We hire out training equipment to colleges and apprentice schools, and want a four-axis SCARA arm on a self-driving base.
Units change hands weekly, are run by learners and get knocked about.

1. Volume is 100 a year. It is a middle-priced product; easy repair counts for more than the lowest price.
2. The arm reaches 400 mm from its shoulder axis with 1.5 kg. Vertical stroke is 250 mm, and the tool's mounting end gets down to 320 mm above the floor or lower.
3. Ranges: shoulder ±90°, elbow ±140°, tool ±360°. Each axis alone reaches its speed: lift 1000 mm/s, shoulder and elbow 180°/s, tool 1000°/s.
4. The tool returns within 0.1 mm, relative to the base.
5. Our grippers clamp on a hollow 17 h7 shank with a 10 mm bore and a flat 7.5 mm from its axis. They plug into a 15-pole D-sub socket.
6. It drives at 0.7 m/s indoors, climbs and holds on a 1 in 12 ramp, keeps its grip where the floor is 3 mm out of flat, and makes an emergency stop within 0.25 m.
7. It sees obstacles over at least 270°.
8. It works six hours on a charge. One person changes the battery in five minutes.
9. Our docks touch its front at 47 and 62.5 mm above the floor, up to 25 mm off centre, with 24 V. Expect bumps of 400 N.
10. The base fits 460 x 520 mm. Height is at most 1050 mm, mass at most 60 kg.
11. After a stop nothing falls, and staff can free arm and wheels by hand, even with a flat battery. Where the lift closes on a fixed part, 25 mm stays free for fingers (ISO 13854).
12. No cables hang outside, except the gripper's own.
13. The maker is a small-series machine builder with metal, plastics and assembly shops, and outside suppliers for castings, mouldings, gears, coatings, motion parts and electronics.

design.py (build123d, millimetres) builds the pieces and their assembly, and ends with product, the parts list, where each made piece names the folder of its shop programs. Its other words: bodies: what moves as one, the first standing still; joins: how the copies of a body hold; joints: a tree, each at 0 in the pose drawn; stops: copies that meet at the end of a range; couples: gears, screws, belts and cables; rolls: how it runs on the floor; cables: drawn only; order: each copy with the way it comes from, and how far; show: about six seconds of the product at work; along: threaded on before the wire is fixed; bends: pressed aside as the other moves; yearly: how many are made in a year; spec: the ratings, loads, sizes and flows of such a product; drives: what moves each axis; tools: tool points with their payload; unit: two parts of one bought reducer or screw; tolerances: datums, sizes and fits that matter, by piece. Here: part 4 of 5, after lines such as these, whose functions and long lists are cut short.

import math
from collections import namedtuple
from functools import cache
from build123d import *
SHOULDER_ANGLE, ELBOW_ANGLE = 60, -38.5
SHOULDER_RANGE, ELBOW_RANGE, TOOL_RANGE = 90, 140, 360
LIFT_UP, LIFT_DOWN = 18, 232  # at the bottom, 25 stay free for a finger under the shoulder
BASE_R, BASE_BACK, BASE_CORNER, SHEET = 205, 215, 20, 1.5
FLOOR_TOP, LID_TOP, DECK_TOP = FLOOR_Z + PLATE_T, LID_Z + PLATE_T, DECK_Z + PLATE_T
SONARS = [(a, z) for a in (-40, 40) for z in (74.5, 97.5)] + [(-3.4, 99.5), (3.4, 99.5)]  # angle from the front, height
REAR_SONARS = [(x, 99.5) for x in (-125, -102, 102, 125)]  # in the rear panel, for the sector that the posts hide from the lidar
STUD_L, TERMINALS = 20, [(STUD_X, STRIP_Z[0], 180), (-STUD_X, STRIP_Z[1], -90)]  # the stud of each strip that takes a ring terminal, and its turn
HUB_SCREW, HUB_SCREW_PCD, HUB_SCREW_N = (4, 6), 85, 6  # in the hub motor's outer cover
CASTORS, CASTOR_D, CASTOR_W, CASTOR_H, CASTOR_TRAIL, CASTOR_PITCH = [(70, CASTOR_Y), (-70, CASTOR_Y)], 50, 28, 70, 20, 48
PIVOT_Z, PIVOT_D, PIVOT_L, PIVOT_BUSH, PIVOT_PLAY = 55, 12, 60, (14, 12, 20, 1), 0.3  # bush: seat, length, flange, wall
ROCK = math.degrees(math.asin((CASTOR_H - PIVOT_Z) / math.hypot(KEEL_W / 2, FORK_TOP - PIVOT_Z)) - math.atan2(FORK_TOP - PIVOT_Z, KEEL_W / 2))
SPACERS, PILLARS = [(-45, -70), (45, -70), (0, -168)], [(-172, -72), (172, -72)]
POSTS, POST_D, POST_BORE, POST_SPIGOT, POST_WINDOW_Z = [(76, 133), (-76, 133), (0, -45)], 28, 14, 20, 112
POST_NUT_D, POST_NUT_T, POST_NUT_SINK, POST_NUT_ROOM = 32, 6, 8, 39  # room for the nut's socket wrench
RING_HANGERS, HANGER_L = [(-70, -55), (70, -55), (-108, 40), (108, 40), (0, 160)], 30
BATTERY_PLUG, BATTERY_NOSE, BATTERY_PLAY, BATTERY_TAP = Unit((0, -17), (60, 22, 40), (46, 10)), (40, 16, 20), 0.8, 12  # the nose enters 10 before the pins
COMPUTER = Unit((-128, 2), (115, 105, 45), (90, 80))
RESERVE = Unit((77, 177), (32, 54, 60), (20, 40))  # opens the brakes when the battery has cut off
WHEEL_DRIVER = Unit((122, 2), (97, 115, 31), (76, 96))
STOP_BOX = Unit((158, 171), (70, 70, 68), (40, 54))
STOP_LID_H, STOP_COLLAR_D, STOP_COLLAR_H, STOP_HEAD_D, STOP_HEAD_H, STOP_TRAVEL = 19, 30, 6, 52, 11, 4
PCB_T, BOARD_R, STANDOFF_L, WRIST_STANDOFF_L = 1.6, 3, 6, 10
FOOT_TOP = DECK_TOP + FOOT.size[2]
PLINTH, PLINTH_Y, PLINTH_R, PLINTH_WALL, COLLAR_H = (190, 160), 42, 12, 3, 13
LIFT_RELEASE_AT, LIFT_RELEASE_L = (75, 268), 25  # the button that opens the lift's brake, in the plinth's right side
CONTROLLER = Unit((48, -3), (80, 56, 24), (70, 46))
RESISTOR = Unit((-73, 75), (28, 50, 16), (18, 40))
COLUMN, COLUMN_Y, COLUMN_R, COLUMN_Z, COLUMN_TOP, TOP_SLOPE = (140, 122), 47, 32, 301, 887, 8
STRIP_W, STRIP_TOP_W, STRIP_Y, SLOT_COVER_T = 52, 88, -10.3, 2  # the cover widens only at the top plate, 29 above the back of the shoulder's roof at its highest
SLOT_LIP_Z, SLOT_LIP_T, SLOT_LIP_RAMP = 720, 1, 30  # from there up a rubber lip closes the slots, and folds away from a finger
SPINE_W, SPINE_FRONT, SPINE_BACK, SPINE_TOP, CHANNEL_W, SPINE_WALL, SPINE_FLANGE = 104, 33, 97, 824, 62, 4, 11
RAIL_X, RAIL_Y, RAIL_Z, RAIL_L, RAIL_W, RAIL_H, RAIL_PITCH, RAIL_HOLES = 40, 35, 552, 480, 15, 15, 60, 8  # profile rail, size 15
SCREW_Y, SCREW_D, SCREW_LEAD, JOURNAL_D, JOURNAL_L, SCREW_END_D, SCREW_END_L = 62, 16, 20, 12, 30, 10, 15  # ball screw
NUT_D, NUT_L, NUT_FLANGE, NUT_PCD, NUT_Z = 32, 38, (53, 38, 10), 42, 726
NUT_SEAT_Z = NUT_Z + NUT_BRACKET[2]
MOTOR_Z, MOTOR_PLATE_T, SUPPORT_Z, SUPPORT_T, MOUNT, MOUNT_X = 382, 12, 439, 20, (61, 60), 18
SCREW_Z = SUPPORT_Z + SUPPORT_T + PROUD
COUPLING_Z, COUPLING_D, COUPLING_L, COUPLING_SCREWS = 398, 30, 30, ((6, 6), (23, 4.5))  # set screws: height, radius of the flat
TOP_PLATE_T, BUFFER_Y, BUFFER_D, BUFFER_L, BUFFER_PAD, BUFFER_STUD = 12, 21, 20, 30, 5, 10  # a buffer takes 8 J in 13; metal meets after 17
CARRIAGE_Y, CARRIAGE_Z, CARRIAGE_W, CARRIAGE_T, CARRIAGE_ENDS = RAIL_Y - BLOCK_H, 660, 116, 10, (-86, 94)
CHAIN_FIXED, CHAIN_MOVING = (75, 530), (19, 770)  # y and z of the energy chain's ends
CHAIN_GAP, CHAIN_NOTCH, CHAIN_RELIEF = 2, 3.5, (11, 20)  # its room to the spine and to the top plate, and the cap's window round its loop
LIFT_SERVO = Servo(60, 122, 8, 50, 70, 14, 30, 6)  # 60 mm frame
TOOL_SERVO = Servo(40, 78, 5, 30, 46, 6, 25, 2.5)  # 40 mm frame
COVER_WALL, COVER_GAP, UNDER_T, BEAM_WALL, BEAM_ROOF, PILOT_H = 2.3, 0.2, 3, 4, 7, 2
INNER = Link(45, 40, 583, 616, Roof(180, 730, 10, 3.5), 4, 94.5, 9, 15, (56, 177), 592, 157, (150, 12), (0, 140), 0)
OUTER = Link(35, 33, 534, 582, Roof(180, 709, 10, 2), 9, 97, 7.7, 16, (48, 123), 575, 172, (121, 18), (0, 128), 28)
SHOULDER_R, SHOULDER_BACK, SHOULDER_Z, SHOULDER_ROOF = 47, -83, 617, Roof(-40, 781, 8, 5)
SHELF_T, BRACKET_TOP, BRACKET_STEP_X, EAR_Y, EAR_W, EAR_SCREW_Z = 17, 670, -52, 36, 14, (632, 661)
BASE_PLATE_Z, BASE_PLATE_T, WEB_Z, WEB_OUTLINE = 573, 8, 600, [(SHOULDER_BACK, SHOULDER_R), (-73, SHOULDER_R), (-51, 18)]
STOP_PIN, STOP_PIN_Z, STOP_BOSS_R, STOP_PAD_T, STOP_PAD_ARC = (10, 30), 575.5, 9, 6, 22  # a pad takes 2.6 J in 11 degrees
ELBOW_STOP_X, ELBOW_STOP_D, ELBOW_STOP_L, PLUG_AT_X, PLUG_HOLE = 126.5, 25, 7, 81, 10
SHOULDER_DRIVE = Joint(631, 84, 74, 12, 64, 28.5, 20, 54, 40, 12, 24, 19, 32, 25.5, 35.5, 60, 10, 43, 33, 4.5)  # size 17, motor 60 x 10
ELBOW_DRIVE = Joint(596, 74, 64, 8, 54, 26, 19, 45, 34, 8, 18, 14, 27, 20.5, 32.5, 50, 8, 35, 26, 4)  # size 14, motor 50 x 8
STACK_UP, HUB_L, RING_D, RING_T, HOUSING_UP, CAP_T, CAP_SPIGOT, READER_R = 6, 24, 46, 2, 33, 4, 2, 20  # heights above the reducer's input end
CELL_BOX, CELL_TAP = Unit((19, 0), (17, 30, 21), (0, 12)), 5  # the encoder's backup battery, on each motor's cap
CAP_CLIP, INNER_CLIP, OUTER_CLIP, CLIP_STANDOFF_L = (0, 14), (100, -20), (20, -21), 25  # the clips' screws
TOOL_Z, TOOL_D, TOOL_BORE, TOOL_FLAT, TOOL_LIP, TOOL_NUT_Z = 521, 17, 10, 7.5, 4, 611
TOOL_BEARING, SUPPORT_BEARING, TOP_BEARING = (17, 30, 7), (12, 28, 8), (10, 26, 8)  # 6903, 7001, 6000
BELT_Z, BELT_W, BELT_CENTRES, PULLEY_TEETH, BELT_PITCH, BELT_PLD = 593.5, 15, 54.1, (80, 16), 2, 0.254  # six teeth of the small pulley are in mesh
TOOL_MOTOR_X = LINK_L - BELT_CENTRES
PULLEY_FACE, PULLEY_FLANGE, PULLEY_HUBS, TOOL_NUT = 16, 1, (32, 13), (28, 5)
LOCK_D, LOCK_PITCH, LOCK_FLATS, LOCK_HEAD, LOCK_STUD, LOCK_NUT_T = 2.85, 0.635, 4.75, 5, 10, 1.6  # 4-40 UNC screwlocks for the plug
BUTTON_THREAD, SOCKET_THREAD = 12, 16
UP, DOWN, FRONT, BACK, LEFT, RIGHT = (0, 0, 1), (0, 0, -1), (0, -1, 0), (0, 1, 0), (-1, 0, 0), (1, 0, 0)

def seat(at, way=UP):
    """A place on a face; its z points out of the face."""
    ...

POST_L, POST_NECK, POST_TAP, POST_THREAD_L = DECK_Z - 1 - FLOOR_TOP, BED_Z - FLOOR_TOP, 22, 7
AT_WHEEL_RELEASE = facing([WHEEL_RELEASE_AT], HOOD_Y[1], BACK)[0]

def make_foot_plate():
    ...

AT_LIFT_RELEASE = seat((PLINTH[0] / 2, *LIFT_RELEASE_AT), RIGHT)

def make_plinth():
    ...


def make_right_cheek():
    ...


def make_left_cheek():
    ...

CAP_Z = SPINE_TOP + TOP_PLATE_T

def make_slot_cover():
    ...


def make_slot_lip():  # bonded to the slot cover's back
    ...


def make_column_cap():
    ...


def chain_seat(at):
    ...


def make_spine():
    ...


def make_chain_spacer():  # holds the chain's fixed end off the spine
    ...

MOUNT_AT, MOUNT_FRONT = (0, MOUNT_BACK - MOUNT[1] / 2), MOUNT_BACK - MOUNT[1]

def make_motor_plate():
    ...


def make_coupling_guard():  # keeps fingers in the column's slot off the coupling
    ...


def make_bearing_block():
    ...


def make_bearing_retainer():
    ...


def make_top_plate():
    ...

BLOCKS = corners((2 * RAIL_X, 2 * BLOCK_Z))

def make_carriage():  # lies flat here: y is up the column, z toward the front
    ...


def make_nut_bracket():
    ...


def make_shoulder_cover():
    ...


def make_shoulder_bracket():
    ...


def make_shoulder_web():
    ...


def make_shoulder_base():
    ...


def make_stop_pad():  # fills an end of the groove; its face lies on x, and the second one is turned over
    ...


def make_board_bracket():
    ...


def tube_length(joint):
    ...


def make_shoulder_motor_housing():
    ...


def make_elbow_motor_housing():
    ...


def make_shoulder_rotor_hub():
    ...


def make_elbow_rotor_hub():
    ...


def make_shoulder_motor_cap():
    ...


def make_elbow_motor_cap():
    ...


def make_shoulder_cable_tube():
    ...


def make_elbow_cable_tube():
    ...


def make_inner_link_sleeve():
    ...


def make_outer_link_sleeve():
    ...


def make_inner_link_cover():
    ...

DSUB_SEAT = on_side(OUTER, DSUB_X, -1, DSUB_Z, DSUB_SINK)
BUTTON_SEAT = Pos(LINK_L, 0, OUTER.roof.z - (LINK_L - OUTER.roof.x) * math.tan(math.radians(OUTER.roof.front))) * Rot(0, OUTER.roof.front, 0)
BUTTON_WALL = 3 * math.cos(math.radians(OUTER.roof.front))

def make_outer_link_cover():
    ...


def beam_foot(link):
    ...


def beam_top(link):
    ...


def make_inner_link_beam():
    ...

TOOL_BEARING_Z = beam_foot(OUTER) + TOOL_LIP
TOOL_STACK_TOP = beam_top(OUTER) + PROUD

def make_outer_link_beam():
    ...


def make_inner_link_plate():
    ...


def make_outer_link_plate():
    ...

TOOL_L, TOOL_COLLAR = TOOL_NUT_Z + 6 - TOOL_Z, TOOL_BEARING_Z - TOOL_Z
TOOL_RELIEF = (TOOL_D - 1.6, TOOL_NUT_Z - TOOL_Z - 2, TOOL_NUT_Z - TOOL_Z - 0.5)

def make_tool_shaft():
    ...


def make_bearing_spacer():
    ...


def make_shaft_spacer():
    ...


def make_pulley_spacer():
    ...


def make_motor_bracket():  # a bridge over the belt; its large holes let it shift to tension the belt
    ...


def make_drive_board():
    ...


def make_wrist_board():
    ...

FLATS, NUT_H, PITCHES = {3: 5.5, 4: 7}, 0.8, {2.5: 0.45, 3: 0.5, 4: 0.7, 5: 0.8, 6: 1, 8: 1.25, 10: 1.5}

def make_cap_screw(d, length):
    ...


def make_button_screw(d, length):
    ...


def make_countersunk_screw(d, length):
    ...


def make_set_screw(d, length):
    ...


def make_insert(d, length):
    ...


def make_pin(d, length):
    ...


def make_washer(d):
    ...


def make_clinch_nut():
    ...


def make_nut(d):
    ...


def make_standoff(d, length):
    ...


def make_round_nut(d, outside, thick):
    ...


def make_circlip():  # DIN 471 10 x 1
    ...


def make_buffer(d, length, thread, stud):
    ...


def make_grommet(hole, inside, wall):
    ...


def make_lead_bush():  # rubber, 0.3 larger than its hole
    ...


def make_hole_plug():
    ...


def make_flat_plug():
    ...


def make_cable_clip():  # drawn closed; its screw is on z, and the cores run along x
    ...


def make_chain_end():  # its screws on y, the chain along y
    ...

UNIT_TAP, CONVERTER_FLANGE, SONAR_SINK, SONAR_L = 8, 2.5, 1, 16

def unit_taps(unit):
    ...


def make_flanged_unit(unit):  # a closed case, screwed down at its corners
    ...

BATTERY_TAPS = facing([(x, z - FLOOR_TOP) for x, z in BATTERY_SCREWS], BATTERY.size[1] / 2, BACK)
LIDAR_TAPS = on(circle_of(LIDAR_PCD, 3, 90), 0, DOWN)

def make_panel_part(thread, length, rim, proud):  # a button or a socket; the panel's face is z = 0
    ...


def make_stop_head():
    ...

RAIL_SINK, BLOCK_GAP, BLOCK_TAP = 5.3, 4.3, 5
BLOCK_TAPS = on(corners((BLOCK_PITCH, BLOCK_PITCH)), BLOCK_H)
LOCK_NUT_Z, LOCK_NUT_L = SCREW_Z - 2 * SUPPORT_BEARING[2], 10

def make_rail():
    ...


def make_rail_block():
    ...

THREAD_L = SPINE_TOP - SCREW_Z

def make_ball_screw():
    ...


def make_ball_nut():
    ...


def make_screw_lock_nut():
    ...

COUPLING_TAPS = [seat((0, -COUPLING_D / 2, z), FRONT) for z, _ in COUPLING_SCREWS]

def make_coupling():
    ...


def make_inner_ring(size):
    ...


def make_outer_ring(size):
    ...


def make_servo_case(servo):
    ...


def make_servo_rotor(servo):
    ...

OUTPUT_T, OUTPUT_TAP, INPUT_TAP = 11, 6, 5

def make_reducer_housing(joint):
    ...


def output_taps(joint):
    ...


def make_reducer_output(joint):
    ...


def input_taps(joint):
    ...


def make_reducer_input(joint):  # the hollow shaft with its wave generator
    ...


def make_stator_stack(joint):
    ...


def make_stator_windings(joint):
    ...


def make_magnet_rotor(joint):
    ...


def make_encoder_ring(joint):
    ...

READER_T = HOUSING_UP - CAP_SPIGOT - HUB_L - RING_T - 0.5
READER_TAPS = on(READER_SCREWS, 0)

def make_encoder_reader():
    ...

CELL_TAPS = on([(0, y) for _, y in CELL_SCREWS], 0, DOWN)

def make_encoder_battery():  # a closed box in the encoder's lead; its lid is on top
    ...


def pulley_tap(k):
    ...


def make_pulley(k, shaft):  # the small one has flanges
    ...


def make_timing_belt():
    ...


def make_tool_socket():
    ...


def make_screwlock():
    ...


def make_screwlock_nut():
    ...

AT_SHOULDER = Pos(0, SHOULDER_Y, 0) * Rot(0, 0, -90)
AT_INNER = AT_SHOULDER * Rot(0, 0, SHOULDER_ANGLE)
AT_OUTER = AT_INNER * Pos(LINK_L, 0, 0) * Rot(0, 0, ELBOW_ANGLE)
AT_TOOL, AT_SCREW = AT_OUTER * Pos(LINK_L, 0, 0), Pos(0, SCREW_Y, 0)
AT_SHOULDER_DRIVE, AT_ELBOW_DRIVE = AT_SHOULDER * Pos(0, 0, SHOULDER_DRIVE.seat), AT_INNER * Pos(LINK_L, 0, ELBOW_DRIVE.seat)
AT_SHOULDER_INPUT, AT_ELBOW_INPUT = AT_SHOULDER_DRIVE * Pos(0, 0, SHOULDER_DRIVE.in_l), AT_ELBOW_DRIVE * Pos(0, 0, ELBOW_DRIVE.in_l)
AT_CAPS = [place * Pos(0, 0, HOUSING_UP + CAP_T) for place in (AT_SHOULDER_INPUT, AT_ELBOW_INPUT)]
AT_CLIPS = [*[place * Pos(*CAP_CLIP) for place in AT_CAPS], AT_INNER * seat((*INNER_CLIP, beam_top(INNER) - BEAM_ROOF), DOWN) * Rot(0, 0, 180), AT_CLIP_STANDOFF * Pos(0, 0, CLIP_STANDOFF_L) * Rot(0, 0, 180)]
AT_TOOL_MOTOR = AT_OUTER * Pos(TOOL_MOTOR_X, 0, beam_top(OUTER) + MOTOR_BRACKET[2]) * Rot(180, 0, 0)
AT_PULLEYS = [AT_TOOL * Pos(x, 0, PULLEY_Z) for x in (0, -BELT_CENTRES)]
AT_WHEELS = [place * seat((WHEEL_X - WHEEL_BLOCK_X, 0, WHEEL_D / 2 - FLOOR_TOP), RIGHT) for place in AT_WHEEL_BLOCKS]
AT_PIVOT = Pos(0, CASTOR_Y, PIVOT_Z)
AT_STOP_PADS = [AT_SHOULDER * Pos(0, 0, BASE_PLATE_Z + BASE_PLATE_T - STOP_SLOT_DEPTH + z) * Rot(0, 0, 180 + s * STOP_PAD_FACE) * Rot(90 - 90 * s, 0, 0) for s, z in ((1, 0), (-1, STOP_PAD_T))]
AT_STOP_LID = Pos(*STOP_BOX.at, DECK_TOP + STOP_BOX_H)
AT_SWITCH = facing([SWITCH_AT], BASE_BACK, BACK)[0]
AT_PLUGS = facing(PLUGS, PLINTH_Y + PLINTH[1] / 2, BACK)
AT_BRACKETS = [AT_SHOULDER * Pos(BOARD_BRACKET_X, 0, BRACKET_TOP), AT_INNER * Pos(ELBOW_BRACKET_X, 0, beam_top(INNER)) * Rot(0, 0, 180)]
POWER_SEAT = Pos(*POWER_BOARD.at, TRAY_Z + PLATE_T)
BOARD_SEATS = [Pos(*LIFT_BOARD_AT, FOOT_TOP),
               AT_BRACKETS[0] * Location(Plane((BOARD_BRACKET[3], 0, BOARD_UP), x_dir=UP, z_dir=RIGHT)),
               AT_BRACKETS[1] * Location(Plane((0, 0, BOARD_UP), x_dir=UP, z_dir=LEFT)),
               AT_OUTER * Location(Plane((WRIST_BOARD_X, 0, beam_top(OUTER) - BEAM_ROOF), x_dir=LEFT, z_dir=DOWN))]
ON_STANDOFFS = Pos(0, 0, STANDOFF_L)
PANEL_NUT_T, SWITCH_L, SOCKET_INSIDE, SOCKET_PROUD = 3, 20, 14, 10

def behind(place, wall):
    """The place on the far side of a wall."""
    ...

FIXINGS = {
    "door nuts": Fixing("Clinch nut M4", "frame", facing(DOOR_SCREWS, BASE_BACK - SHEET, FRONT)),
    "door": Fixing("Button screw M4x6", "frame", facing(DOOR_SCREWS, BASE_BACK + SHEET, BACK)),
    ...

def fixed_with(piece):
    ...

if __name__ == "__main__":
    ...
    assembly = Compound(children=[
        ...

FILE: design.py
        AT_STOP_LID * make_stop_head(),  # Emergency stop button-1

        Pos(0, 0, DECK_TOP) * make_foot_plate(),  # Foot plate-1
        Pos(0, 0, FOOT_TOP) * make_plinth(),  # Plinth-1
        Pos(*CONTROLLER.at, FOOT_TOP) * make_flanged_unit(CONTROLLER),  # Arm controller-1
        Pos(*RESISTOR.at, FOOT_TOP) * make_flanged_unit(RESISTOR),  # Braking resistor-1
        AT_PLUGS[0] * make_panel_part(SOCKET_THREAD, SOCKET_INSIDE, 20, SOCKET_PROUD),  # Power socket-1
        AT_PLUGS[1] * make_panel_part(SOCKET_THREAD, SOCKET_INSIDE, 20, SOCKET_PROUD),  # Ethernet socket-1
        AT_LIFT_RELEASE * make_panel_part(SOCKET_THREAD, LIFT_RELEASE_L, 18, 2),  # Lift release button-1
        *[behind(place, PLINTH_WALL) * make_round_nut(SOCKET_THREAD, 20, PANEL_NUT_T) for place in AT_PLUGS + [AT_LIFT_RELEASE]],  # Socket nut
        *[place * ON_STANDOFFS * make_drive_board() for place in BOARD_SEATS[:3]],  # Drive board
        Pos(0, 0, FOOT_TOP) * make_spine(),  # Spine-1
        Pos(0, 0, COLUMN_Z) * make_right_cheek(),  # Right cheek-1
        Pos(0, 0, COLUMN_Z) * make_left_cheek(),  # Left cheek-1
        seat((0, SCREW_Y + MOUNT_FRONT, MOTOR_Z), FRONT) * make_coupling_guard(),  # Coupling guard-1
        seat((0, STRIP_Y, COLUMN_Z), FRONT) * make_slot_cover(),  # Slot cover-1
        seat((0, STRIP_Y + SLOT_LIP_T, SLOT_LIP_Z), FRONT) * make_slot_lip(),  # Slot lip-1
        Pos(0, 0, SPINE_TOP) * make_top_plate(),  # Top plate-1
        Pos(0, 0, CAP_Z) * make_column_cap(),  # Column cap-1
        *[seat((x, RAIL_Y, RAIL_Z), FRONT) * make_rail() for x in (-RAIL_X, RAIL_X)],  # Lift rail
        *[seat((x, RAIL_Y, CARRIAGE_Z + z), FRONT) * make_rail_block() for x, z in BLOCKS],  # Rail block
        AT_SCREW * Pos(0, 0, MOTOR_Z) * make_motor_plate(),  # Motor plate-1
        AT_SCREW * Pos(0, 0, MOTOR_Z) * make_servo_case(LIFT_SERVO),  # Lift motor stator-1
        AT_SCREW * Pos(0, 0, MOTOR_Z) * make_servo_rotor(LIFT_SERVO),  # Lift motor rotor-1
        AT_SCREW * Pos(0, 0, COUPLING_Z) * make_coupling(),  # Coupling-1
        AT_SCREW * Pos(0, 0, SUPPORT_Z) * make_bearing_block(),  # Bearing block-1
        *[AT_SCREW * Pos(0, 0, LOCK_NUT_Z + z) * make_inner_ring(SUPPORT_BEARING) for z in (0, SUPPORT_BEARING[2])],  # Screw bearing inner ring
        *[AT_SCREW * Pos(0, 0, LOCK_NUT_Z + z) * make_outer_ring(SUPPORT_BEARING) for z in (0, SUPPORT_BEARING[2])],  # Screw bearing outer ring
        *[place * make_bearing_retainer() for place in (AT_SCREW * Pos(0, 0, SCREW_Z), AT_TOOL * Pos(0, 0, TOOL_STACK_TOP))],  # Bearing retainer
        AT_SCREW * Pos(0, 0, LOCK_NUT_Z - LOCK_NUT_L) * make_screw_lock_nut(),  # Ball screw lock nut-1
        AT_SCREW * Pos(0, 0, SCREW_Z) * make_ball_screw(),  # Ball screw-1
        AT_SCREW * Pos(0, 0, NUT_SEAT_Z) * Rot(180, 0, 0) * make_ball_nut(),  # Ball nut-1
        AT_SCREW * Pos(0, 0, SPINE_TOP) * make_inner_ring(TOP_BEARING),  # Top bearing inner ring-1
        AT_SCREW * Pos(0, 0, SPINE_TOP) * make_outer_ring(TOP_BEARING),  # Top bearing outer ring-1
        AT_SCREW * Pos(0, 0, SPINE_TOP + TOP_BEARING[2]) * make_circlip(),  # Circlip-1
        *[seat((0, BUFFER_Y, z), way) * make_buffer(BUFFER_D, BUFFER_L, 6, BUFFER_STUD) for z, way in ((SUPPORT_Z + SUPPORT_T + BUFFER_PAD, UP), (SPINE_TOP, DOWN))],  # Lift buffer
        *[chain_seat(at) * make_chain_end() for at in (CHAIN_FIXED, CHAIN_MOVING)],  # Chain end
        chain_seat(CHAIN_FIXED) * Pos(0, 0, -CHAIN_GAP) * make_chain_spacer(),  # Chain spacer-1

        seat((0, CARRIAGE_Y, CARRIAGE_Z), FRONT) * make_carriage(),  # Carriage-1
        AT_SCREW * Pos(0, 0, NUT_Z) * make_nut_bracket(),  # Nut bracket-1
        AT_SHOULDER * Pos(0, 0, SHOULDER_Z) * make_shoulder_bracket(),  # Shoulder bracket-1
        AT_SHOULDER * Pos(0, 0, SHOULDER_Z) * make_shoulder_cover(),  # Shoulder cover-1
        AT_SHOULDER * Pos(0, 0, WEB_Z) * make_shoulder_web(),  # Shoulder web-1
        AT_SHOULDER * Pos(0, 0, BASE_PLATE_Z) * make_shoulder_base(),  # Shoulder base-1
        *[place * make_stop_pad() for place in AT_STOP_PADS],  # Stop pad
        *[place * make_board_bracket() for place in AT_BRACKETS],  # Board bracket
        AT_SHOULDER_DRIVE * make_reducer_housing(SHOULDER_DRIVE),  # Shoulder reducer housing-1
        AT_SHOULDER_DRIVE * Rot(0, 0, SHOULDER_ANGLE) * make_reducer_output(SHOULDER_DRIVE),  # Shoulder reducer output-1
        AT_SHOULDER_DRIVE * make_reducer_input(SHOULDER_DRIVE),  # Shoulder reducer input shaft-1
        AT_SHOULDER_DRIVE * Pos(0, 0, SHELF_T) * make_shoulder_motor_housing(),  # Shoulder motor housing-1
        AT_SHOULDER_INPUT * make_shoulder_rotor_hub(),  # Shoulder rotor hub-1
        AT_SHOULDER_INPUT * Pos(0, 0, STACK_UP) * make_stator_stack(SHOULDER_DRIVE),  # Shoulder motor stator-1
        AT_SHOULDER_INPUT * Pos(0, 0, STACK_UP) * make_stator_windings(SHOULDER_DRIVE),  # Shoulder motor windings-1
        AT_SHOULDER_INPUT * Pos(0, 0, STACK_UP) * make_magnet_rotor(SHOULDER_DRIVE),  # Shoulder motor rotor-1
        AT_SHOULDER_INPUT * Pos(0, 0, HUB_L) * make_encoder_ring(SHOULDER_DRIVE),  # Shoulder encoder ring-1
        AT_SHOULDER_INPUT * Pos(0, 0, HOUSING_UP) * make_shoulder_motor_cap(),  # Shoulder motor cap-1
        AT_SHOULDER_INPUT * Pos(0, 0, HOUSING_UP + CAP_T - tube_length(SHOULDER_DRIVE)) * make_shoulder_cable_tube(),  # Shoulder cable tube-1
        *[place * Pos(0, 0, HOUSING_UP - CAP_SPIGOT) * make_encoder_reader() for place in (AT_SHOULDER_INPUT, AT_ELBOW_INPUT)],  # Encoder reader
        *[place * Pos(-READER_R, 0) * make_lead_bush() for place in AT_CAPS],  # Lead bush
        *[place * Pos(*CELL_BOX.at) * make_encoder_battery() for place in AT_CAPS],  # Encoder battery
        *[place * make_cable_clip() for place in AT_CLIPS],  # Cable clip
        AT_INNER * Pos(INNER.lead[0], 0, beam_top(INNER)) * make_grommet(INNER.lead[1], INNER.lead[1] - 2.4, BEAM_ROOF),  # Link grommet-1

        AT_INNER * Pos(0, 0, beam_foot(INNER)) * make_inner_link_beam(),  # Inner link beam-1
        AT_INNER * Pos(0, 0, INNER.foot) * make_inner_link_sleeve(),  # Inner link sleeve-1
        AT_INNER * Pos(0, 0, INNER.foot) * make_inner_link_cover(),  # Inner link cover-1
        AT_INNER * Pos(0, 0, INNER.foot) * make_inner_link_plate(),  # Inner link plate-1
        AT_INNER * seat((ELBOW_STOP_X, 0, INNER.foot), DOWN) * make_buffer(ELBOW_STOP_D, ELBOW_STOP_L, 4, 8),  # Elbow buffer-1
        AT_INNER * seat((PLUG_AT_X, 0, INNER.foot), DOWN) * make_hole_plug(),  # Hole plug-1
        AT_ELBOW_DRIVE * make_reducer_housing(ELBOW_DRIVE),  # Elbow reducer housing-1
        AT_ELBOW_DRIVE * Rot(0, 0, ELBOW_ANGLE) * make_reducer_output(ELBOW_DRIVE),  # Elbow reducer output-1
        AT_ELBOW_DRIVE * make_reducer_input(ELBOW_DRIVE),  # Elbow reducer input shaft-1
        AT_ELBOW_DRIVE * Pos(0, 0, SHELF_T) * make_elbow_motor_housing(),  # Elbow motor housing-1
        AT_ELBOW_INPUT * make_elbow_rotor_hub(),  # Elbow rotor hub-1
        AT_ELBOW_INPUT * Pos(0, 0, STACK_UP) * make_stator_stack(ELBOW_DRIVE),  # Elbow motor stator-1
        AT_ELBOW_INPUT * Pos(0, 0, STACK_UP) * make_stator_windings(ELBOW_DRIVE),  # Elbow motor windings-1
        AT_ELBOW_INPUT * Pos(0, 0, STACK_UP) * make_magnet_rotor(ELBOW_DRIVE),  # Elbow motor rotor-1
        AT_ELBOW_INPUT * Pos(0, 0, HUB_L) * make_encoder_ring(ELBOW_DRIVE),  # Elbow encoder ring-1
        AT_ELBOW_INPUT * Pos(0, 0, HOUSING_UP) * make_elbow_motor_cap(),  # Elbow motor cap-1
        AT_ELBOW_INPUT * Pos(0, 0, HOUSING_UP + CAP_T - tube_length(ELBOW_DRIVE)) * make_elbow_cable_tube(),  # Elbow cable tube-1

        AT_OUTER * Pos(0, 0, beam_foot(OUTER)) * make_outer_link_beam(),  # Outer link beam-1
        AT_OUTER * Pos(0, 0, OUTER.foot) * make_outer_link_sleeve(),  # Outer link sleeve-1
        AT_OUTER * Pos(0, 0, OUTER.foot) * make_outer_link_cover(),  # Outer link cover-1
        AT_OUTER * Pos(0, 0, OUTER.foot) * make_outer_link_plate(),  # Outer link plate-1
        AT_OUTER * seat((0, 0, OUTER.foot), DOWN) * make_flat_plug(),  # Flat plug-1
        AT_OUTER * DSUB_SEAT * make_tool_socket(),  # Tool socket-1
        BOARD_SEATS[3] * Pos(0, 0, WRIST_STANDOFF_L) * make_wrist_board(),  # Wrist board-1
        AT_OUTER * BUTTON_SEAT * make_panel_part(BUTTON_THREAD, SWITCH_L, 14, 2),  # Teach button-1
        *[place * make_round_nut(BUTTON_THREAD, 16, PANEL_NUT_T) for place in (behind(AT_SWITCH, SHEET), behind(AT_OUTER * BUTTON_SEAT, BUTTON_WALL), behind(AT_WHEEL_RELEASE, SHEET))],  # Button nut
        AT_TOOL * Pos(0, 0, TOOL_Z) * make_tool_shaft(),  # Tool shaft-1
        *[AT_TOOL * Pos(0, 0, z) * make_inner_ring(TOOL_BEARING) for z in (TOOL_BEARING_Z, TOOL_STACK_TOP - TOOL_BEARING[2])],  # Tool bearing inner ring
        *[AT_TOOL * Pos(0, 0, z) * make_outer_ring(TOOL_BEARING) for z in (TOOL_BEARING_Z, TOOL_STACK_TOP - TOOL_BEARING[2])],  # Tool bearing outer ring
        AT_TOOL * Pos(0, 0, TOOL_BEARING_Z + TOOL_BEARING[2]) * make_bearing_spacer(),  # Bearing spacer-1
        AT_TOOL * Pos(0, 0, TOOL_BEARING_Z + TOOL_BEARING[2]) * make_shaft_spacer(),  # Shaft spacer-1
        AT_TOOL * Pos(0, 0, TOOL_STACK_TOP) * make_pulley_spacer(),  # Pulley spacer-1
        AT_PULLEYS[0] * make_pulley(0, TOOL_D),  # Tool pulley-1
        AT_PULLEYS[1] * make_pulley(1, TOOL_SERVO.shaft),  # Motor pulley-1
        AT_TOOL * Pos(0, 0, BELT_Z) * make_timing_belt(),  # Timing belt-1
        AT_TOOL * Pos(0, 0, TOOL_NUT_Z) * make_round_nut(TOOL_D, *TOOL_NUT),  # Tool lock nut-1
        AT_OUTER * Pos(TOOL_MOTOR_X, 0, beam_top(OUTER)) * make_motor_bracket(),  # Motor bracket-1
        AT_TOOL_MOTOR * make_servo_case(TOOL_SERVO),  # Tool motor stator-1
        AT_TOOL_MOTOR * make_servo_rotor(TOOL_SERVO),  # Tool motor rotor-1

        *[place * make_cap_screw(3, 10) for place in fixed_with("Cap screw M3x10")],  # Cap screw M3x10
        *[place * make_cap_screw(3, 12) for place in fixed_with("Cap screw M3x12")],  # Cap screw M3x12
        *[place * make_cap_screw(3, 30) for place in fixed_with("Cap screw M3x30")],  # Cap screw M3x30
        *[place * make_cap_screw(4, 10) for place in fixed_with("Cap screw M4x10")],  # Cap screw M4x10
        *[place * make_cap_screw(4, 16) for place in fixed_with("Cap screw M4x16")],  # Cap screw M4x16
        *[place * make_cap_screw(4, 45) for place in fixed_with("Cap screw M4x45")],  # Cap screw M4x45
        *[place * make_cap_screw(5, 12) for place in fixed_with("Cap screw M5x12")],  # Cap screw M5x12
        *[place * make_cap_screw(5, 20) for place in fixed_with("Cap screw M5x20")],  # Cap screw M5x20
        *[place * make_cap_screw(5, 50) for place in fixed_with("Cap screw M5x50")],  # Cap screw M5x50
        *[place * make_cap_screw(6, 20) for place in fixed_with("Cap screw M6x20")],  # Cap screw M6x20
        *[place * make_cap_screw(6, 25) for place in fixed_with("Cap screw M6x25")],  # Cap screw M6x25
        *[place * make_button_screw(2.5, 6) for place in fixed_with("Button screw M2.5x6")],  # Button screw M2.5x6
        *[place * make_button_screw(3, 6) for place in fixed_with("Button screw M3x6")],  # Button screw M3x6
        *[place * make_button_screw(3, 8) for place in fixed_with("Button screw M3x8")],  # Button screw M3x8
        *[place * make_button_screw(4, 8) for place in fixed_with("Button screw M4x8")],  # Button screw M4x8
        *[place * make_button_screw(4, 6) for place in fixed_with("Button screw M4x6")],  # Button screw M4x6
        *[place * make_button_screw(4, 10) for place in fixed_with("Button screw M4x10")],  # Button screw M4x10
        *[place * make_button_screw(6, 10) for place in fixed_with("Button screw M6x10")],  # Button screw M6x10
        *[place * make_button_screw(6, 16) for place in fixed_with("Button screw M6x16")],  # Button screw M6x16
        *[place * make_button_screw(10, 20) for place in fixed_with("Button screw M10x20")],  # Button screw M10x20
        *[place * make_button_screw(10, 35) for place in fixed_with("Button screw M10x35")],  # Button screw M10x35
        *[place * make_countersunk_screw(3, 8) for place in fixed_with("Countersunk screw M3x8")],  # Countersunk screw M3x8
        *[place * make_countersunk_screw(4, 10) for place in fixed_with("Countersunk screw M4x10")],  # Countersunk screw M4x10
        *[place * make_countersunk_screw(6, 25) for place in fixed_with("Countersunk screw M6x25")],  # Countersunk screw M6x25
        *[place * make_countersunk_screw(8, 25) for place in fixed_with("Countersunk screw M8x25")],  # Countersunk screw M8x25
        *[place * make_set_screw(3, 4) for place in fixed_with("Set screw M3x4")],  # Set screw M3x4
        *[place * make_set_screw(4, 8) for place in fixed_with("Set screw M4x8")],  # Set screw M4x8
        *[place * make_insert(3, 4) for place in fixed_with("Insert M3")],  # Insert M3
        *[place * make_insert(4, 6) for place in fixed_with("Insert M4")],  # Insert M4
        *[place * make_nut(3) for place in fixed_with("Nut M3")],  # Nut M3
        *[place * make_washer(3) for place in fixed_with("Washer M3")],  # Washer M3
        *[place * make_washer(3) for place in fixed_with("Wave washer M3")],  # Wave washer M3
        *[place * make_washer(4) for place in fixed_with("Washer M4")],  # Washer M4
        *[place * make_washer(6) for place in fixed_with("Washer M6")],  # Washer M6
        *[place * make_nut(4) for place in fixed_with("Nut M4")],  # Nut M4
        *[place * make_standoff(3, STANDOFF_L) for place in fixed_with("Standoff M3x6")],  # Standoff M3x6
        *[place * make_standoff(3, WRIST_STANDOFF_L) for place in fixed_with("Standoff M3x10")],  # Standoff M3x10
        *[place * make_standoff(3, CLIP_STANDOFF_L) for place in fixed_with("Standoff M3x25")],  # Standoff M3x25
        *[place * make_standoff(4, HANGER_L) for place in fixed_with("Standoff M4")],  # Standoff M4
        *[place * make_screwlock() for place in fixed_with("Socket screwlock")],  # Socket screwlock
        *[place * make_screwlock_nut() for place in fixed_with("Screwlock nut")],  # Screwlock nut
        *[place * make_clinch_nut() for place in fixed_with("Clinch nut M4")],  # Clinch nut M4
        *[place * make_pin(3, STUD_L) for place in fixed_with("Clinch stud M3x20")],  # Clinch stud M3x20
        *[place * make_pin(4, 12) for place in fixed_with("Dowel 4x12")],  # Dowel 4x12
        *[place * make_pin(*STOP_PIN) for place in fixed_with("Dowel 10x30")],  # Dowel 10x30
        *[place * make_pin(PIVOT_D, PIVOT_L) for place in fixed_with("Dowel 12x60")],  # Dowel 12x60
    ])


# ---- The product
def xyz(vector):
    return [round(v, 4) for v in Vector(vector)]


def point(place, *at):
    return xyz((place * Pos(*at)).position)


def normal(place):
    return xyz(Plane(place).z_dir)


def copies(piece, count, first=1):
    return [f"{piece}-{first + k}" for k in range(count)]


def named(tag):
    """The copies of one entry of FIXINGS."""
    tags = list(FIXINGS)
    earlier = sum(len(FIXINGS[t].places) for t in tags[:tags.index(tag)] if FIXINGS[t].piece == FIXINGS[tag].piece)
    return copies(FIXINGS[tag].piece, len(FIXINGS[tag].places), earlier + 1)


def tapped(places, d, depth, pitch=None):
    return [{"male": False, "d": d, "pitch": pitch or PITCHES[d], "from": point(p, 0, 0, 0), "to": point(p, 0, 0, -depth)} for p in places]


def threaded(d, start, end, pitch=None, male=True):
    return [{"male": male, "d": d, "pitch": pitch or PITCHES[d], "from": [0, 0, start], "to": [0, 0, end]}]


def made(material, finish, *names, **more):
    return {name: {"folder": name.lower().replace(" ", "_"), "material": material, "finish": finish, **more} for name in names}


def bought(name, material, finish, grams, threads=None, **more):
    return {"bought": name, "material": material, "finish": finish, "grams": grams, **({"threads": threads} if threads else {}), **more}


def round_nut(name, d, thick, material, grams):
    return bought(name, material, "brass" if material == "brass" else "blackened steel", grams, threaded(d, 0, thick, 1, False))


def drive_pieces(name, joint, reducer, grams, motor, motor_grams):
    encoder = f"magnetic ring encoder 46, bore {joint.bore}, absolute 19 bit in one turn"
    return {f"{name} reducer housing": bought(reducer, "alloy steel", "grey steel", grams[0]),
            f"{name} reducer output": bought(reducer, "bearing steel", "bright steel", grams[1], tapped(output_taps(joint), 3, OUTPUT_TAP)),
            f"{name} reducer input shaft": bought(reducer, "alloy steel", "bright steel", grams[2], tapped(input_taps(joint), 3, INPUT_TAP)),
            f"{name} motor stator": bought(motor, "laminated silicon steel", "steel", motor_grams[0]),
            f"{name} motor windings": bought(motor, "copper, potted", "copper", motor_grams[1]),
            f"{name} motor rotor": bought(motor, "steel ring with neodymium magnets", "nickel", motor_grams[2]),
            f"{name} encoder ring": bought(encoder, "stainless steel", "grey steel", 21)}


WHITE, BLACK, BARE = "#e4e4e6 paint", "#0e0e10 paint", "aluminium"
ALUMINIUM, ALUMINIUM_SHEET = "aluminium 6061-T6", "aluminium 5052-H32"

HUB_MOTOR = "hub servo motor 5 inch, 24 V, 100 W, 5 N m, 12 N m peak, with 4096-line encoder and spring-applied brake 4 N m"
CASTOR = "swivel castor, top plate 60 x 60, 50 x 28 rubber, 40 kg"
DRAWER_PLUG = "blind-mate drawer connector, 2 poles, 45 A, with floating contacts"
RING_TERMINAL = "crimp ring terminal M3, red, 0.5-1.5 mm2"
SONAR = "ultrasonic range sensor 40 kHz, 5 V, in a rubber sleeve 16"
STOP_STATION = "emergency stop station 70 x 70, 52 mm head, 2 NC"
RAIL = "profile rail and carriage 15, standard, 480 long, 11.4 kN"
BALL_SCREW = "ball screw and nut 16 x 20, thread 365 long, 6.5 kN"
LIFT_MOTOR = "servo motor, 60 mm frame, 48 V, 200 W, 0.64 N m, 3000 rpm, with brake 24 V 1.3 N m and 17-bit multi-turn absolute encoder that needs no battery"
TOOL_MOTOR = "servo motor, 40 mm frame, 48 V, 50 W, 0.16 N m, 3000 rpm, with 17-bit multi-turn absolute encoder that needs no battery"
ANGULAR_BEARING = "angular contact ball bearing 7001, 12 x 28 x 8, sealed"
STANDARDS = {"Cap screw": "ISO4762", "Button screw": "ISO7380", "Countersunk screw": "ISO10642", "Set screw": "ISO4026", "Nut": "ISO4032", "Clinch nut": "CLINCH", "Clinch stud": "STUD", "Dowel": "ISO2338"}

pieces = {
    **made("mild steel S235", WHITE, "Floor plate", "Shell lug"),
    **made("steel DC01", WHITE, "Lower shell", "Rear panel", "Battery door", "Ring wall", "Ring floor", "Converter hood"),
    **made("mild steel S235", "zinc steel", "Castor plate", "Axle clamp"),
    **made(ALUMINIUM_SHEET, BLACK, "Lid", "Deck", "Coupling guard", "Inner link plate", "Outer link plate"),
    **made(ALUMINIUM_SHEET, WHITE, "Right cheek", "Left cheek"),
    **made(ALUMINIUM_SHEET, BARE, "Board bracket", "Bearing retainer", "Board tray"),
    **made(ALUMINIUM, BARE, "Tray spacer", "Lid pillar", "Wheel block", "Keel", "Rocker block", "Battery guide", "Bed plate", "Motor plate", "Top plate", "Nut bracket", "Shoulder bracket", "Inner link beam", "Outer link beam",
           "Motor bracket", "Bearing spacer", "Shaft spacer", "Pulley spacer", *[f"{joint} {part}" for joint in ("Shoulder", "Elbow") for part in ("motor housing", "rotor hub", "motor cap")]),
    **made("PVC", "grey plastic", "Shoulder cable tube", "Elbow cable tube"),
    **made(ALUMINIUM, "#3a3a3c anodised aluminium", "Post socket", "Carriage", "Bearing block"),
    **made(ALUMINIUM, BLACK, "Foot plate", "Slot cover"),
    **made(ALUMINIUM, WHITE, "Shoulder web", "Shoulder base"),
    **made("aluminium 6063-T6", "#2a2a2c anodised aluminium", "Spine"),
    **made("free-cutting steel 11SMnPb30", "#1f4a24 paint", "Deck post", "Front post", threads=threaded(POST_SPIGOT, POST_L - POST_THREAD_L - 1, POST_L, 1)),
    **made("steel C45", "blackened steel", "Tool shaft", threads=threaded(TOOL_D, TOOL_RELIEF[2], TOOL_L, 1)),
    **made("rubber NBR", "black rubber", "Stop pad"),  # 90 Shore A
    **made("brass C260", "nickel", "Charging strip"),
    **made("PA12", WHITE, "Router cover", "Shoulder cover", "Inner link sleeve", "Inner link cover", "Outer link sleeve", "Outer link cover"),
    **made("PA12", BLACK, "Plinth", "Column cap"),
    **made("PA12", "#55555a plastic", "Contact carrier"),
    **made("FR4", "green", "Drive board", "Wrist board", "Power board"),
    **made("rubber EPDM", "black rubber", "Slot lip"),  # 50 Shore A
    **made(ALUMINIUM_SHEET, BARE, "Chain spacer"),

    "Hub motor stator": bought(HUB_MOTOR, "steel", "blackened steel", 1700),
    "Hub motor rotor": bought(HUB_MOTOR, "aluminium", BLACK, 744),
    "Hub motor cover screw": bought(HUB_MOTOR, "steel", "zinc steel", 1),
    "Hub motor tyre": bought(HUB_MOTOR, "rubber", "black rubber", 170),
    "Pivot bush": bought("flanged composite bush 12 x 14 x 12, flange 20", "mild steel strip with sintered bronze and PTFE lining", "tin-plated steel", 4.9),
    "Battery handle": bought("bridge handle, 100 between its M6 holes, 38 high", "PA6-GF30", "black plastic", 35),
    "Castor top": bought(CASTOR, "steel", "blackened steel", 80),
    "Castor fork": bought(CASTOR, "steel", "blackened steel", 90),
    "Castor wheel": bought(CASTOR, "rubber", "black rubber", 65),
    "Ultrasonic sensor": bought(SONAR, "aluminium", WHITE, 6),
    "Sensor sleeve": bought(SONAR, "silicone", "#cfcfd2 rubber", 1),
    "Docking receiver": bought("infrared docking receiver 38 kHz, 5 V", "epoxy", "#c8a574 plastic", 2),
    "Lidar": bought("2D lidar scanner 360 degrees, 12 m, 5 V, 2.5 W", "ABS", "#242426 plastic", 190, tapped(LIDAR_TAPS, 3, UNIT_TAP)),
    "Battery": bought("lithium-ion battery 24 V 30 Ah, with protection circuit and thermistor", "aluminium case", "#2b4c8c paint", 4600, tapped(BATTERY_TAPS, 6, BATTERY_TAP)),
    "Battery plug": bought(DRAWER_PLUG, "PBT", "black plastic", 70, tapped(unit_taps(BATTERY_PLUG), 4, UNIT_TAP)),
    "Plug contact": bought(DRAWER_PLUG, "brass", "brass", 12),
    "Navigation computer": bought("fanless computer 12 V 15 W with inertial sensor, CAN and sensor inputs", "aluminium", "#3a3a3c paint", 650, tapped(unit_taps(COMPUTER), 4, UNIT_TAP)),
    "Wheel driver": bought("dual hub servo driver 24 V, 2 x 15 A, CAN", "aluminium", "#3a3a3c paint", 420, tapped(unit_taps(WHEEL_DRIVER), 4, UNIT_TAP)),
    "Reserve battery": bought("lithium-ion battery 24 V 0.8 Ah, seven cells 14500, with protection circuit", "ABS", "black plastic", 180, tapped(unit_taps(RESERVE), 4, UNIT_TAP)),
    "Converter": bought("DC converter 24 V to 48 V, 500 W", "aluminium", BARE, 480),
    "Router": bought("wireless router 12 V 3 W, two Ethernet ports", "ABS", "white plastic", 45),
    "Arm controller": bought("motion controller 12 V 4 W, Ethernet and CAN", "aluminium", "#3a3a3c paint", 130),
    "Braking resistor": bought("braking resistor 10 ohm 50 W, aluminium housed", "aluminium", "gold", 35),
    "Emergency stop box": bought(STOP_STATION, "PC", "#c4c4c6 plastic", 90, tapped(unit_taps(STOP_BOX), 4, UNIT_TAP)),
    "Emergency stop lid": bought(STOP_STATION, "PC", "#dcd23c plastic", 35),
    "Emergency stop collar": bought(STOP_STATION, "zinc", "#808082 plastic", 45),
    "Emergency stop button": bought(STOP_STATION, "PC", "#b0303a plastic", 15),
    "Main switch": bought("latching push switch 12 mm, 36 V 2 A", "stainless steel", "stainless steel", 9, threaded(BUTTON_THREAD, 0, -12, 1)),
    "Teach button": bought("push button 12 mm, 36 V 2 A", "stainless steel", "stainless steel", 9, threaded(BUTTON_THREAD, 0, -12, 1)),
    "Wheel release button": bought("push button 12 mm, 36 V 2 A", "stainless steel", "stainless steel", 9, threaded(BUTTON_THREAD, 0, -12, 1)),
    "Lift release button": bought("push button 16 mm, two changeover contacts, 36 V 3 A", "stainless steel", "stainless steel", 16, threaded(SOCKET_THREAD, 0, -12, 1)),
    "Ring terminal": bought(RING_TERMINAL, "copper, tinned", "tin", 0.42),
    "Terminal sleeve": bought(RING_TERMINAL, "PVC", "red plastic", 0.08),
    "Button nut": round_nut("slotted round panel nut M12x1, 16 wide, 3 thick, brass", BUTTON_THREAD, PANEL_NUT_T, "brass", 2),
    "Power socket": bought("keyed panel socket M16, 4 poles, 60 V 16 A, with its plug", "zinc", "nickel", 22, threaded(SOCKET_THREAD, 0, -10, 1)),
    "Ethernet socket": bought("keyed panel socket M16, 8 poles, Ethernet, with its plug", "zinc", "nickel", 22, threaded(SOCKET_THREAD, 0, -10, 1)),
    "Socket nut": round_nut("slotted round panel nut M16x1, 20 wide, 3 thick, brass", SOCKET_THREAD, PANEL_NUT_T, "brass", 3),
    "Tool socket": bought("D-sub socket, 15 poles", "steel", "nickel", 9),
    "Socket screwlock": bought("female screwlock 4-40 UNC for a D-sub socket, stud 10", "brass", "nickel", 1, threaded(LOCK_D, 0, -LOCK_STUD, LOCK_PITCH) + threaded(LOCK_D, LOCK_HEAD, 1, LOCK_PITCH, False)),
    "Screwlock nut": bought("small hexagon nut 4-40 UNC", "brass", "nickel", 0.2, threaded(LOCK_D, 0, LOCK_NUT_T, LOCK_PITCH, False)),
    "Post nut": round_nut("slotted lock nut KM4, M20x1", POST_SPIGOT, POST_NUT_T, "steel", 19),
    "Tool lock nut": round_nut("slotted lock nut KM3, M17x1", TOOL_D, TOOL_NUT[1], "steel", 13),
    "Ball screw lock nut": round_nut("precision lock nut M12x1 with nose", JOURNAL_D, LOCK_NUT_L, "steel", 15),
    "Lift rail": bought(RAIL, "bearing steel", "blackened steel", 696),
    "Rail block": bought(RAIL, "bearing steel", "blackened steel", 180, tapped(BLOCK_TAPS, 4, BLOCK_TAP)),
    "Ball screw": bought(BALL_SCREW, "bearing steel", "bright steel", 574, threaded(SCREW_D, 0, THREAD_L, SCREW_LEAD) + threaded(JOURNAL_D, -JOURNAL_L, -2 * SUPPORT_BEARING[2] + 1, 1)),
    "Ball nut": bought(BALL_SCREW, "bearing steel", "grey steel", 228, threaded(SCREW_D, -NUT_FLANGE[2], NUT_L - NUT_FLANGE[2], SCREW_LEAD, False)),
    "Coupling": bought("disc coupling 30 x 30, bores 14 and 10, 4 N m", "aluminium", BARE, 42, [t for p, (_, flat) in zip(COUPLING_TAPS, COUPLING_SCREWS) for t in tapped([p], 4, COUPLING_D / 2 - flat - 1)]),
    "Lift motor stator": bought(LIFT_MOTOR, "aluminium", BLACK, 1080),
    "Lift motor rotor": bought(LIFT_MOTOR, "steel", "bright steel", 330),
    "Tool motor stator": bought(TOOL_MOTOR, "aluminium", BLACK, 285),
    "Tool motor rotor": bought(TOOL_MOTOR, "steel", "bright steel", 70),
    "Screw bearing inner ring": bought(ANGULAR_BEARING, "bearing steel", "bright steel", 8),
    "Screw bearing outer ring": bought(ANGULAR_BEARING, "bearing steel", "bright steel", 14),
    **{f"{name} bearing {ring} ring": {"bought": f"BEARING {size}"} for name, size in (("Top", 6000), ("Tool", 6903)) for ring in ("inner", "outer")},
    "Circlip": bought("circlip DIN 471 for a shaft of 10", "spring steel", "blackened steel", 0.4),
    "Lift buffer": bought("rubber buffer 20 x 30, 70 Shore A, stud M6", "rubber", "black rubber", 17, threaded(6, 0, -BUFFER_STUD)),
    "Rocker buffer": bought("rubber buffer 25 x 40, 55 Shore A, stud M6", "rubber", "black rubber", 30, threaded(6, 0, -BUFFER_STUD)),
    "Elbow buffer": bought("rubber buffer 25 x 7, stud M4", "rubber", "#9a9a9c rubber", 5, threaded(4, 0, -8)),
    "Hole plug": bought("domed hole plug 10", "silicone", "#c8c8ca rubber", 1),
    "Flat plug": bought("flat hole plug 8", "silicone", "#c8c8ca rubber", 0.4),
    "Deck grommet": bought("rubber grommet for a 15 mm hole in 4 mm", "rubber", "black rubber", 0.3),
    "Lead bush": bought("rubber cable bush for a 5.5 mm hole", "rubber", "black rubber", 0.1),
    "Link grommet": bought("rubber grommet for a 12 mm hole in 7 mm", "rubber", "black rubber", 0.2),
    "Chain end": bought("end bracket with strain relief, for an energy chain 7 x 7 inside, radius 28; with half of the chain's 380 mm", "PA6-GF30", "black plastic", 14),
    **drive_pieces("Shoulder", SHOULDER_DRIVE, "strain wave reducer with output bearing, size 17, 50 to 1, 16 N m, hollow shaft 19", (680, 200, 120), "frameless torque motor 60 x 10, bore 33, 0.5 N m", (66, 68, 58)),
    **drive_pieces("Elbow", ELBOW_DRIVE, "strain wave reducer with output bearing, size 14, 50 to 1, 5.4 N m, hollow shaft 14", (483, 142, 74), "frameless torque motor 50 x 8, bore 26, 0.25 N m", (40, 43, 33)),
    "Encoder reader": bought("reader for magnetic ring encoder 46, 5 V, RS-485, with a 16-bit turn counter that runs on a 3.6 V backup battery", "aluminium", BLACK, 3, tapped(READER_TAPS, 3, READER_T)),
    "Encoder battery": bought("in-line encoder backup battery box with a primary cell ER14250, 3.6 V 1.2 Ah, and its blocking diode", "ABS", "black plastic", 15, tapped(CELL_TAPS, 3, CELL_TAP)),
    "Cable clip": bought("nylon P-clip 4.4 mm, 7 wide, M3", "PA66", "black plastic", 0.2),
    "Tool pulley": bought("timing pulley GT2, 80 teeth, 15 mm belt, bore 17", "aluminium 6061", BARE, 88, tapped([pulley_tap(0)], 4, (PULLEY_HUBS[0] - TOOL_D) / 2)),
    "Motor pulley": bought("timing pulley GT2, 16 teeth, 15 mm belt, bore 6", "aluminium 6061", BARE, 5, tapped([pulley_tap(1)], 3, (PULLEY_HUBS[1] - TOOL_SERVO.shaft) / 2)),
    "Timing belt": bought("timing belt GT2, 2 mm pitch, 15 wide, endless, 212 long, 106 teeth", "rubber", "black rubber", 4, flexible=True),
    **{f"Standoff M3x{length}": bought(f"brass hexagon standoff M3 x {length}, with stud", "brass", "brass", grams, threaded(3, 0, -6) + threaded(3, length, max(0.5, length - 6), male=False))
       for length, grams in ((STANDOFF_L, 1.3), (WRIST_STANDOFF_L, 2.2), (CLIP_STANDOFF_L, 5.5))},
    "Standoff M4": bought("brass hexagon standoff M4 x 30, with stud", "brass", "brass", 10, threaded(4, 0, -8) + threaded(4, HANGER_L, HANGER_L - 8, male=False)),
    "Washer M4": bought("small washer ISO 7092, 4.3 x 8 x 0.5", "stainless steel", "stainless steel", 0.14),
    "Washer M3": {"bought": "ISO7089 M3"},
    "Washer M6": {"bought": "ISO7089 M6"},
    "Wave washer M3": {"bought": "DIN137 M3"},
    "Insert M3": {"bought": "INSERT M3x4"},
    "Insert M4": {"bought": "INSERT M4x6"},
    **{f.piece: {"bought": f"{STANDARDS[kind]} {size}"} for f in FIXINGS.values() for kind, size in [f.piece.rsplit(" ", 1)] if kind in STANDARDS},
}
for name in ("Button screw M2.5x6", "Button screw M3x6", "Clinch stud M3x20"):
    pieces[name]["finish"] = "stainless steel"


def one_each(*names):
    return [f"{name}-1" for name in names]


def drive_case(name, k):
    return one_each(*[f"{name} {part}" for part in ("reducer housing", "motor housing", "motor stator", "motor windings", "motor cap", "cable tube")]) + [f"{part}-{k}" for part in ("Encoder reader", "Encoder battery", "Lead bush", "Cable clip", "Board bracket")] + [f"Drive board-{k + 1}"]


def drive_rotor(name):
    return one_each(*[f"{name} {part}" for part in ("reducer input shaft", "rotor hub", "motor rotor", "encoder ring")])


def hub_rotor(k):
    return [f"Hub motor rotor-{k}", f"Hub motor tyre-{k}", *copies("Hub motor cover screw", HUB_SCREW_N, 1 + HUB_SCREW_N * (k - 1))]


SIDES = ((1, "right"), (2, "left"))

bodies = {
    "frame": [],
    "carriage": one_each("Carriage", "Nut bracket", "Ball nut", "Shoulder bracket", "Shoulder cover", "Shoulder web", "Shoulder base") + copies("Rail block", 4) + copies("Stop pad", 2) + ["Chain end-2"] + drive_case("Shoulder", 1),
    "lift screw": one_each("Ball screw", "Ball screw lock nut", "Coupling", "Lift motor rotor", "Top bearing inner ring", "Circlip") + copies("Screw bearing inner ring", 2),
    "shoulder rotor": drive_rotor("Shoulder"),
    "inner link": one_each("Shoulder reducer output", "Inner link beam", "Inner link sleeve", "Inner link cover", "Inner link plate", "Elbow buffer", "Hole plug", "Link grommet") + ["Cable clip-3"] + drive_case("Elbow", 2),
    "elbow rotor": drive_rotor("Elbow"),
    "outer link": one_each("Elbow reducer output", "Outer link beam", "Outer link sleeve", "Outer link cover", "Outer link plate", "Flat plug", "Tool socket", "Teach button", "Bearing spacer", "Motor bracket", "Tool motor stator", "Timing belt")
                  + copies("Tool bearing outer ring", 2) + ["Bearing retainer-2", "Button nut-2", "Wrist board-1", "Cable clip-4"],
    "tool": one_each("Tool shaft", "Shaft spacer", "Pulley spacer", "Tool pulley", "Tool lock nut") + copies("Tool bearing inner ring", 2),
    "tool rotor": one_each("Tool motor rotor", "Motor pulley"),
    "rocker": one_each("Castor plate", "Rocker block") + copies("Pivot bush", 2) + copies("Castor top", 2) + copies("Rocker buffer", 2),
    **{f"{side} wheel": hub_rotor(k) for k, side in SIDES},
    **{f"{side} castor fork": [f"Castor fork-{k}"] for k, side in SIDES},
    **{f"{side} castor wheel": [f"Castor wheel-{k}"] for k, side in SIDES},
    "stop button": ["Emergency stop button-1"],
}
for tag, fixing in FIXINGS.items():
    bodies[fixing.body] += named(tag)

PRESSED = {"door nuts": "Rear panel", "pivot": "Keel", "carrier inserts": "Contact carrier", "collar inserts": "Plinth", "cap inserts": "Column cap",
           "shoulder inserts": "Shoulder cover", "dowels": "Shoulder bracket", "shoulder stop": "Inner link beam"}
# Stators, magnet rings and cable tubes are bonded with retaining compound
joins = [
    *[[copy, "Lower shell-1", "weld"] for copy in copies("Shell lug", 4)], *[[copy, "Rear panel-1", "weld"] for copy in copies("Shell lug", 2, 5)],
    ["Rear panel-1", "Floor plate-1", "weld"], ["Ring wall-1", "Ring floor-1", "weld"], ["Hole plug-1", "Inner link plate-1", "snap"],
    *[[copy, f"{host}-1", "press"] for tag, host in PRESSED.items() for copy in named(tag)],
    *[[stud, f"Charging strip-{1 + n // 2}", "press"] for n, stud in enumerate(named("strip studs"))],
    *[[pin, f"Deck post-{k}", "press"] for k, pin in enumerate(named("post pins"), 1)], ["Slot lip-1", "Slot cover-1", "glue"],
    *[[copy, "Lower shell-1", "snap"] for copy in copies("Sensor sleeve", len(SONARS))],
    *[[copy, "Rear panel-1", "snap"] for copy in copies("Sensor sleeve", len(REAR_SONARS), len(SONARS) + 1)],
    *[[copy, "Contact carrier-1", "glue"] for copy in copies("Docking receiver", 2)],
    *[[copy, "Rocker block-1", "press"] for copy in copies("Pivot bush", 2)],
    *[[f"{name} {a}-1", f"{name} {b}-1", "glue"] for name in ("Shoulder", "Elbow") for a, b in (("motor stator", "motor housing"), ("motor rotor", "rotor hub"), ("cable tube", "motor cap"))],
    *[[copy, "Deck-1", "snap"] for copy in copies("Deck grommet", 2)], ["Lead bush-1", "Shoulder motor cap-1", "press"], ["Lead bush-2", "Elbow motor cap-1", "press"],
    ["Link grommet-1", "Inner link beam-1", "snap"], ["Flat plug-1", "Outer link plate-1", "snap"],
    *[[copy, "Shoulder base-1", "glue"] for copy in copies("Stop pad", 2)],
    ["Top bearing inner ring-1", "Ball screw-1", "press"], ["Circlip-1", "Ball screw-1", "snap"],
]


def hinge(name, on_body, moves, at, axis=UP, **more):
    return {"name": name, "type": "hinge", "on": on_body, "moves": moves, "at": xyz(at), "axis": list(axis), **more}


def slide(name, moves, at, span, **more):
    return {"name": name, "type": "slide", "on": "frame", "moves": moves, "at": xyz(at), "axis": list(UP), "range": span, **more}


# Every arm axis counts its turns without power (shoulder and elbow on their backup batteries), so none needs homing. The lift slows to rest at the ends of its range, where it touches its buffers.
# Shoulder and elbow meet rubber just beyond their ranges. The tool's range is the controller's, which also keeps the folded outer link off the column, and the lift 30 above its bottom where that link is over plinth or router cover.
joints = [
    slide("lift", "carriage", (0, RAIL_Y - RAIL_H, CARRIAGE_Z), [-LIFT_DOWN, LIFT_UP]),
    hinge("lift screw", "frame", "lift screw", (0, SCREW_Y, SCREW_Z)),
    hinge("shoulder", "carriage", "inner link", AT_SHOULDER_DRIVE.position, range=[-SHOULDER_RANGE - SHOULDER_ANGLE, SHOULDER_RANGE - SHOULDER_ANGLE]),
    hinge("shoulder rotor", "carriage", "shoulder rotor", AT_SHOULDER_INPUT.position),
    hinge("elbow", "inner link", "outer link", AT_ELBOW_DRIVE.position, range=[-ELBOW_RANGE - ELBOW_ANGLE, ELBOW_RANGE - ELBOW_ANGLE]),
    hinge("elbow rotor", "inner link", "elbow rotor", AT_ELBOW_INPUT.position),
    hinge("tool", "outer link", "tool", point(AT_TOOL, 0, 0, TOOL_BEARING_Z), range=[-TOOL_RANGE, TOOL_RANGE]),
    hinge("tool rotor", "outer link", "tool rotor", AT_TOOL_MOTOR.position),
    hinge("rocker", "frame", "rocker", AT_PIVOT.position, BACK, range=[-ROCK, ROCK]),  # it yields to an uneven floor against its buffers, and stays level on a flat one
    *[hinge(f"{side} wheel", "frame", f"{side} wheel", AT_WHEELS[k - 1].position, RIGHT) for k, side in SIDES],
    *[hinge(f"{side} castor swivel", "rocker", f"{side} castor fork", (*CASTORS[k - 1], CASTOR_H - 8)) for k, side in SIDES],
    *[hinge(f"{side} castor wheel", f"{side} castor fork", f"{side} castor wheel", Vector(*CASTORS[k - 1], CASTOR_D / 2) + Vector(0, CASTOR_TRAIL, 0), RIGHT) for k, side in SIDES],
    slide("emergency stop", "stop button", point(AT_STOP_LID, 0, 0, STOP_LID_H), [-STOP_TRAVEL, 0], holds_by=["Emergency stop button-1", "Emergency stop collar-1"]),
]


def put(names, way=UP, travel=40):
    return {"put": [names] if isinstance(names, str) else names, "from": xyz(way), "travel": travel}


def start(*names):
    return {"put": list(names)}


def group(name, way, travel, *steps):
    """What is built aside, and how it then goes in."""
    flat = [step for entry in steps for step in (entry if isinstance(entry, list) else [entry])]
    return [{"group": name, "steps": flat}, put(f"@{name}", way, travel)]


def fix(*tags):
    steps = []
    for tag in tags:
        ways, length = {}, FIXINGS[tag].piece.rpartition("x")[2]
        for copy, place in zip(named(tag), FIXINGS[tag].places):
            ways.setdefault(tuple(normal(place)), []).append(copy)
        steps += [put(names, way, int(length) + 2 if length.isdigit() else 12) for way, names in ways.items()]
    return steps


def board_steps(name, copy, place):
    return fix(f"{name} standoffs") + [put(copy, normal(place), 8)] + fix(f"{name} board")


def bearing(name, k, travel):
    return put([f"{name} bearing inner ring-{k}", f"{name} bearing outer ring-{k}"], UP, travel)


def drive_steps(name, k):
    """The rotor goes into the fixed stator on a mandrel in the hollow shaft, which keeps the magnets off the iron until its screws are tight."""
    tag = name.lower()
    return [put(one_each(*[f"{name} reducer {part}" for part in ("housing", "output", "input shaft")]), DOWN, 60), *fix(f"{tag} flange"),
            *group(f"{tag} stator", UP, 60, start(f"{name} motor housing-1"), put(one_each(f"{name} motor stator", f"{name} motor windings"), DOWN, 50)), *fix(f"{tag} housing"),
            *group(f"{tag} rotor", UP, 50, start(f"{name} rotor hub-1"), put(f"{name} motor rotor-1")), put(f"{name} encoder ring-1"), *fix(f"{tag} rotor"),
            *group(f"{tag} cap", UP, 100, start(f"{name} motor cap-1"), put(f"Lead bush-{k}"), put(f"Encoder reader-{k}", DOWN), fix(f"{tag} reader"), put(f"Encoder battery-{k}"), fix(f"{tag} battery"),
                   put(f"{name} cable tube-1", DOWN)), *fix(f"{tag} cap"), put(f"Cable clip-{k}", UP, 10), *fix(f"{tag} clip")]


def bracket_steps(tag, k):
    return [put(f"Board bracket-{k}"), *fix(f"{tag} board bracket"), *board_steps(tag, f"Drive board-{k + 1}", BOARD_SEATS[k])]


def strip_steps(k):
    return group(f"strip {k}", FRONT, STUD_L + 4, start(f"Charging strip-{k}"), put(named("strip studs")[2 * k - 2:2 * k], FRONT, STUD_L + 4))


def post_steps(k):
    return group(f"post {k}", UP, 120, start(f"Deck post-{k}"), put(named("post pins")[k - 1], DOWN, 12))


base_order = [
    start("Floor plate-1"), *group("rear panel", BACK, 60, start("Rear panel-1"), put(copies("Shell lug", 2, 5)), fix("door nuts")),
    put([copy for piece in ("Ultrasonic sensor", "Sensor sleeve") for copy in copies(piece, len(REAR_SONARS), len(SONARS) + 1)], BACK, 20),  # after welding and painting
    put("Main switch-1", BACK), put("Button nut-1", FRONT, 22),
    *group("rocker", UP, 100, start("Keel-1"),
           group("castor beam", UP, 60, start("Rocker block-1"), put("Pivot bush-1", FRONT, 20), put("Pivot bush-2", BACK, 20), put("Castor plate-1"), fix("rocker block"),
                 *[put([f"Castor {part}-{k}" for part in ("top", "fork", "wheel")], DOWN) for k, _ in SIDES], fix("castors", "buffer washers"), put(copies("Rocker buffer", 2), DOWN, 12)), put(named("pivot"), FRONT, PIVOT_L + 5)), *fix("keel"),
    *group("contacts", UP, 80, start("Contact carrier-1"), fix("carrier inserts"), strip_steps(1), strip_steps(2), fix("strip washers", "strips"),
           [put([f"Ring terminal-{k}", f"Terminal sleeve-{k}"], BACK, 12) for k in (1, 2)], fix("terminal washers", "terminals"), put(copies("Docking receiver", 2), FRONT)), *fix("carrier"),
    put(copies("Tray spacer", len(SPACERS)) + copies("Lid pillar", len(PILLARS)), UP, 120), *fix("spacers"), put("Board tray-1"), *fix("tray"),
    *board_steps("power", "Power board-1", POWER_SEAT),
    *post_steps(1), *post_steps(2), put(["Front post-1"] + copies("Wheel block", 2), UP, 120), *fix("wheel blocks"),
    put(one_each("Navigation computer", "Wheel driver", "Reserve battery", "Battery plug") + copies("Plug contact", 2) + copies("Battery guide", 2), UP, 120), *fix("floor units"),
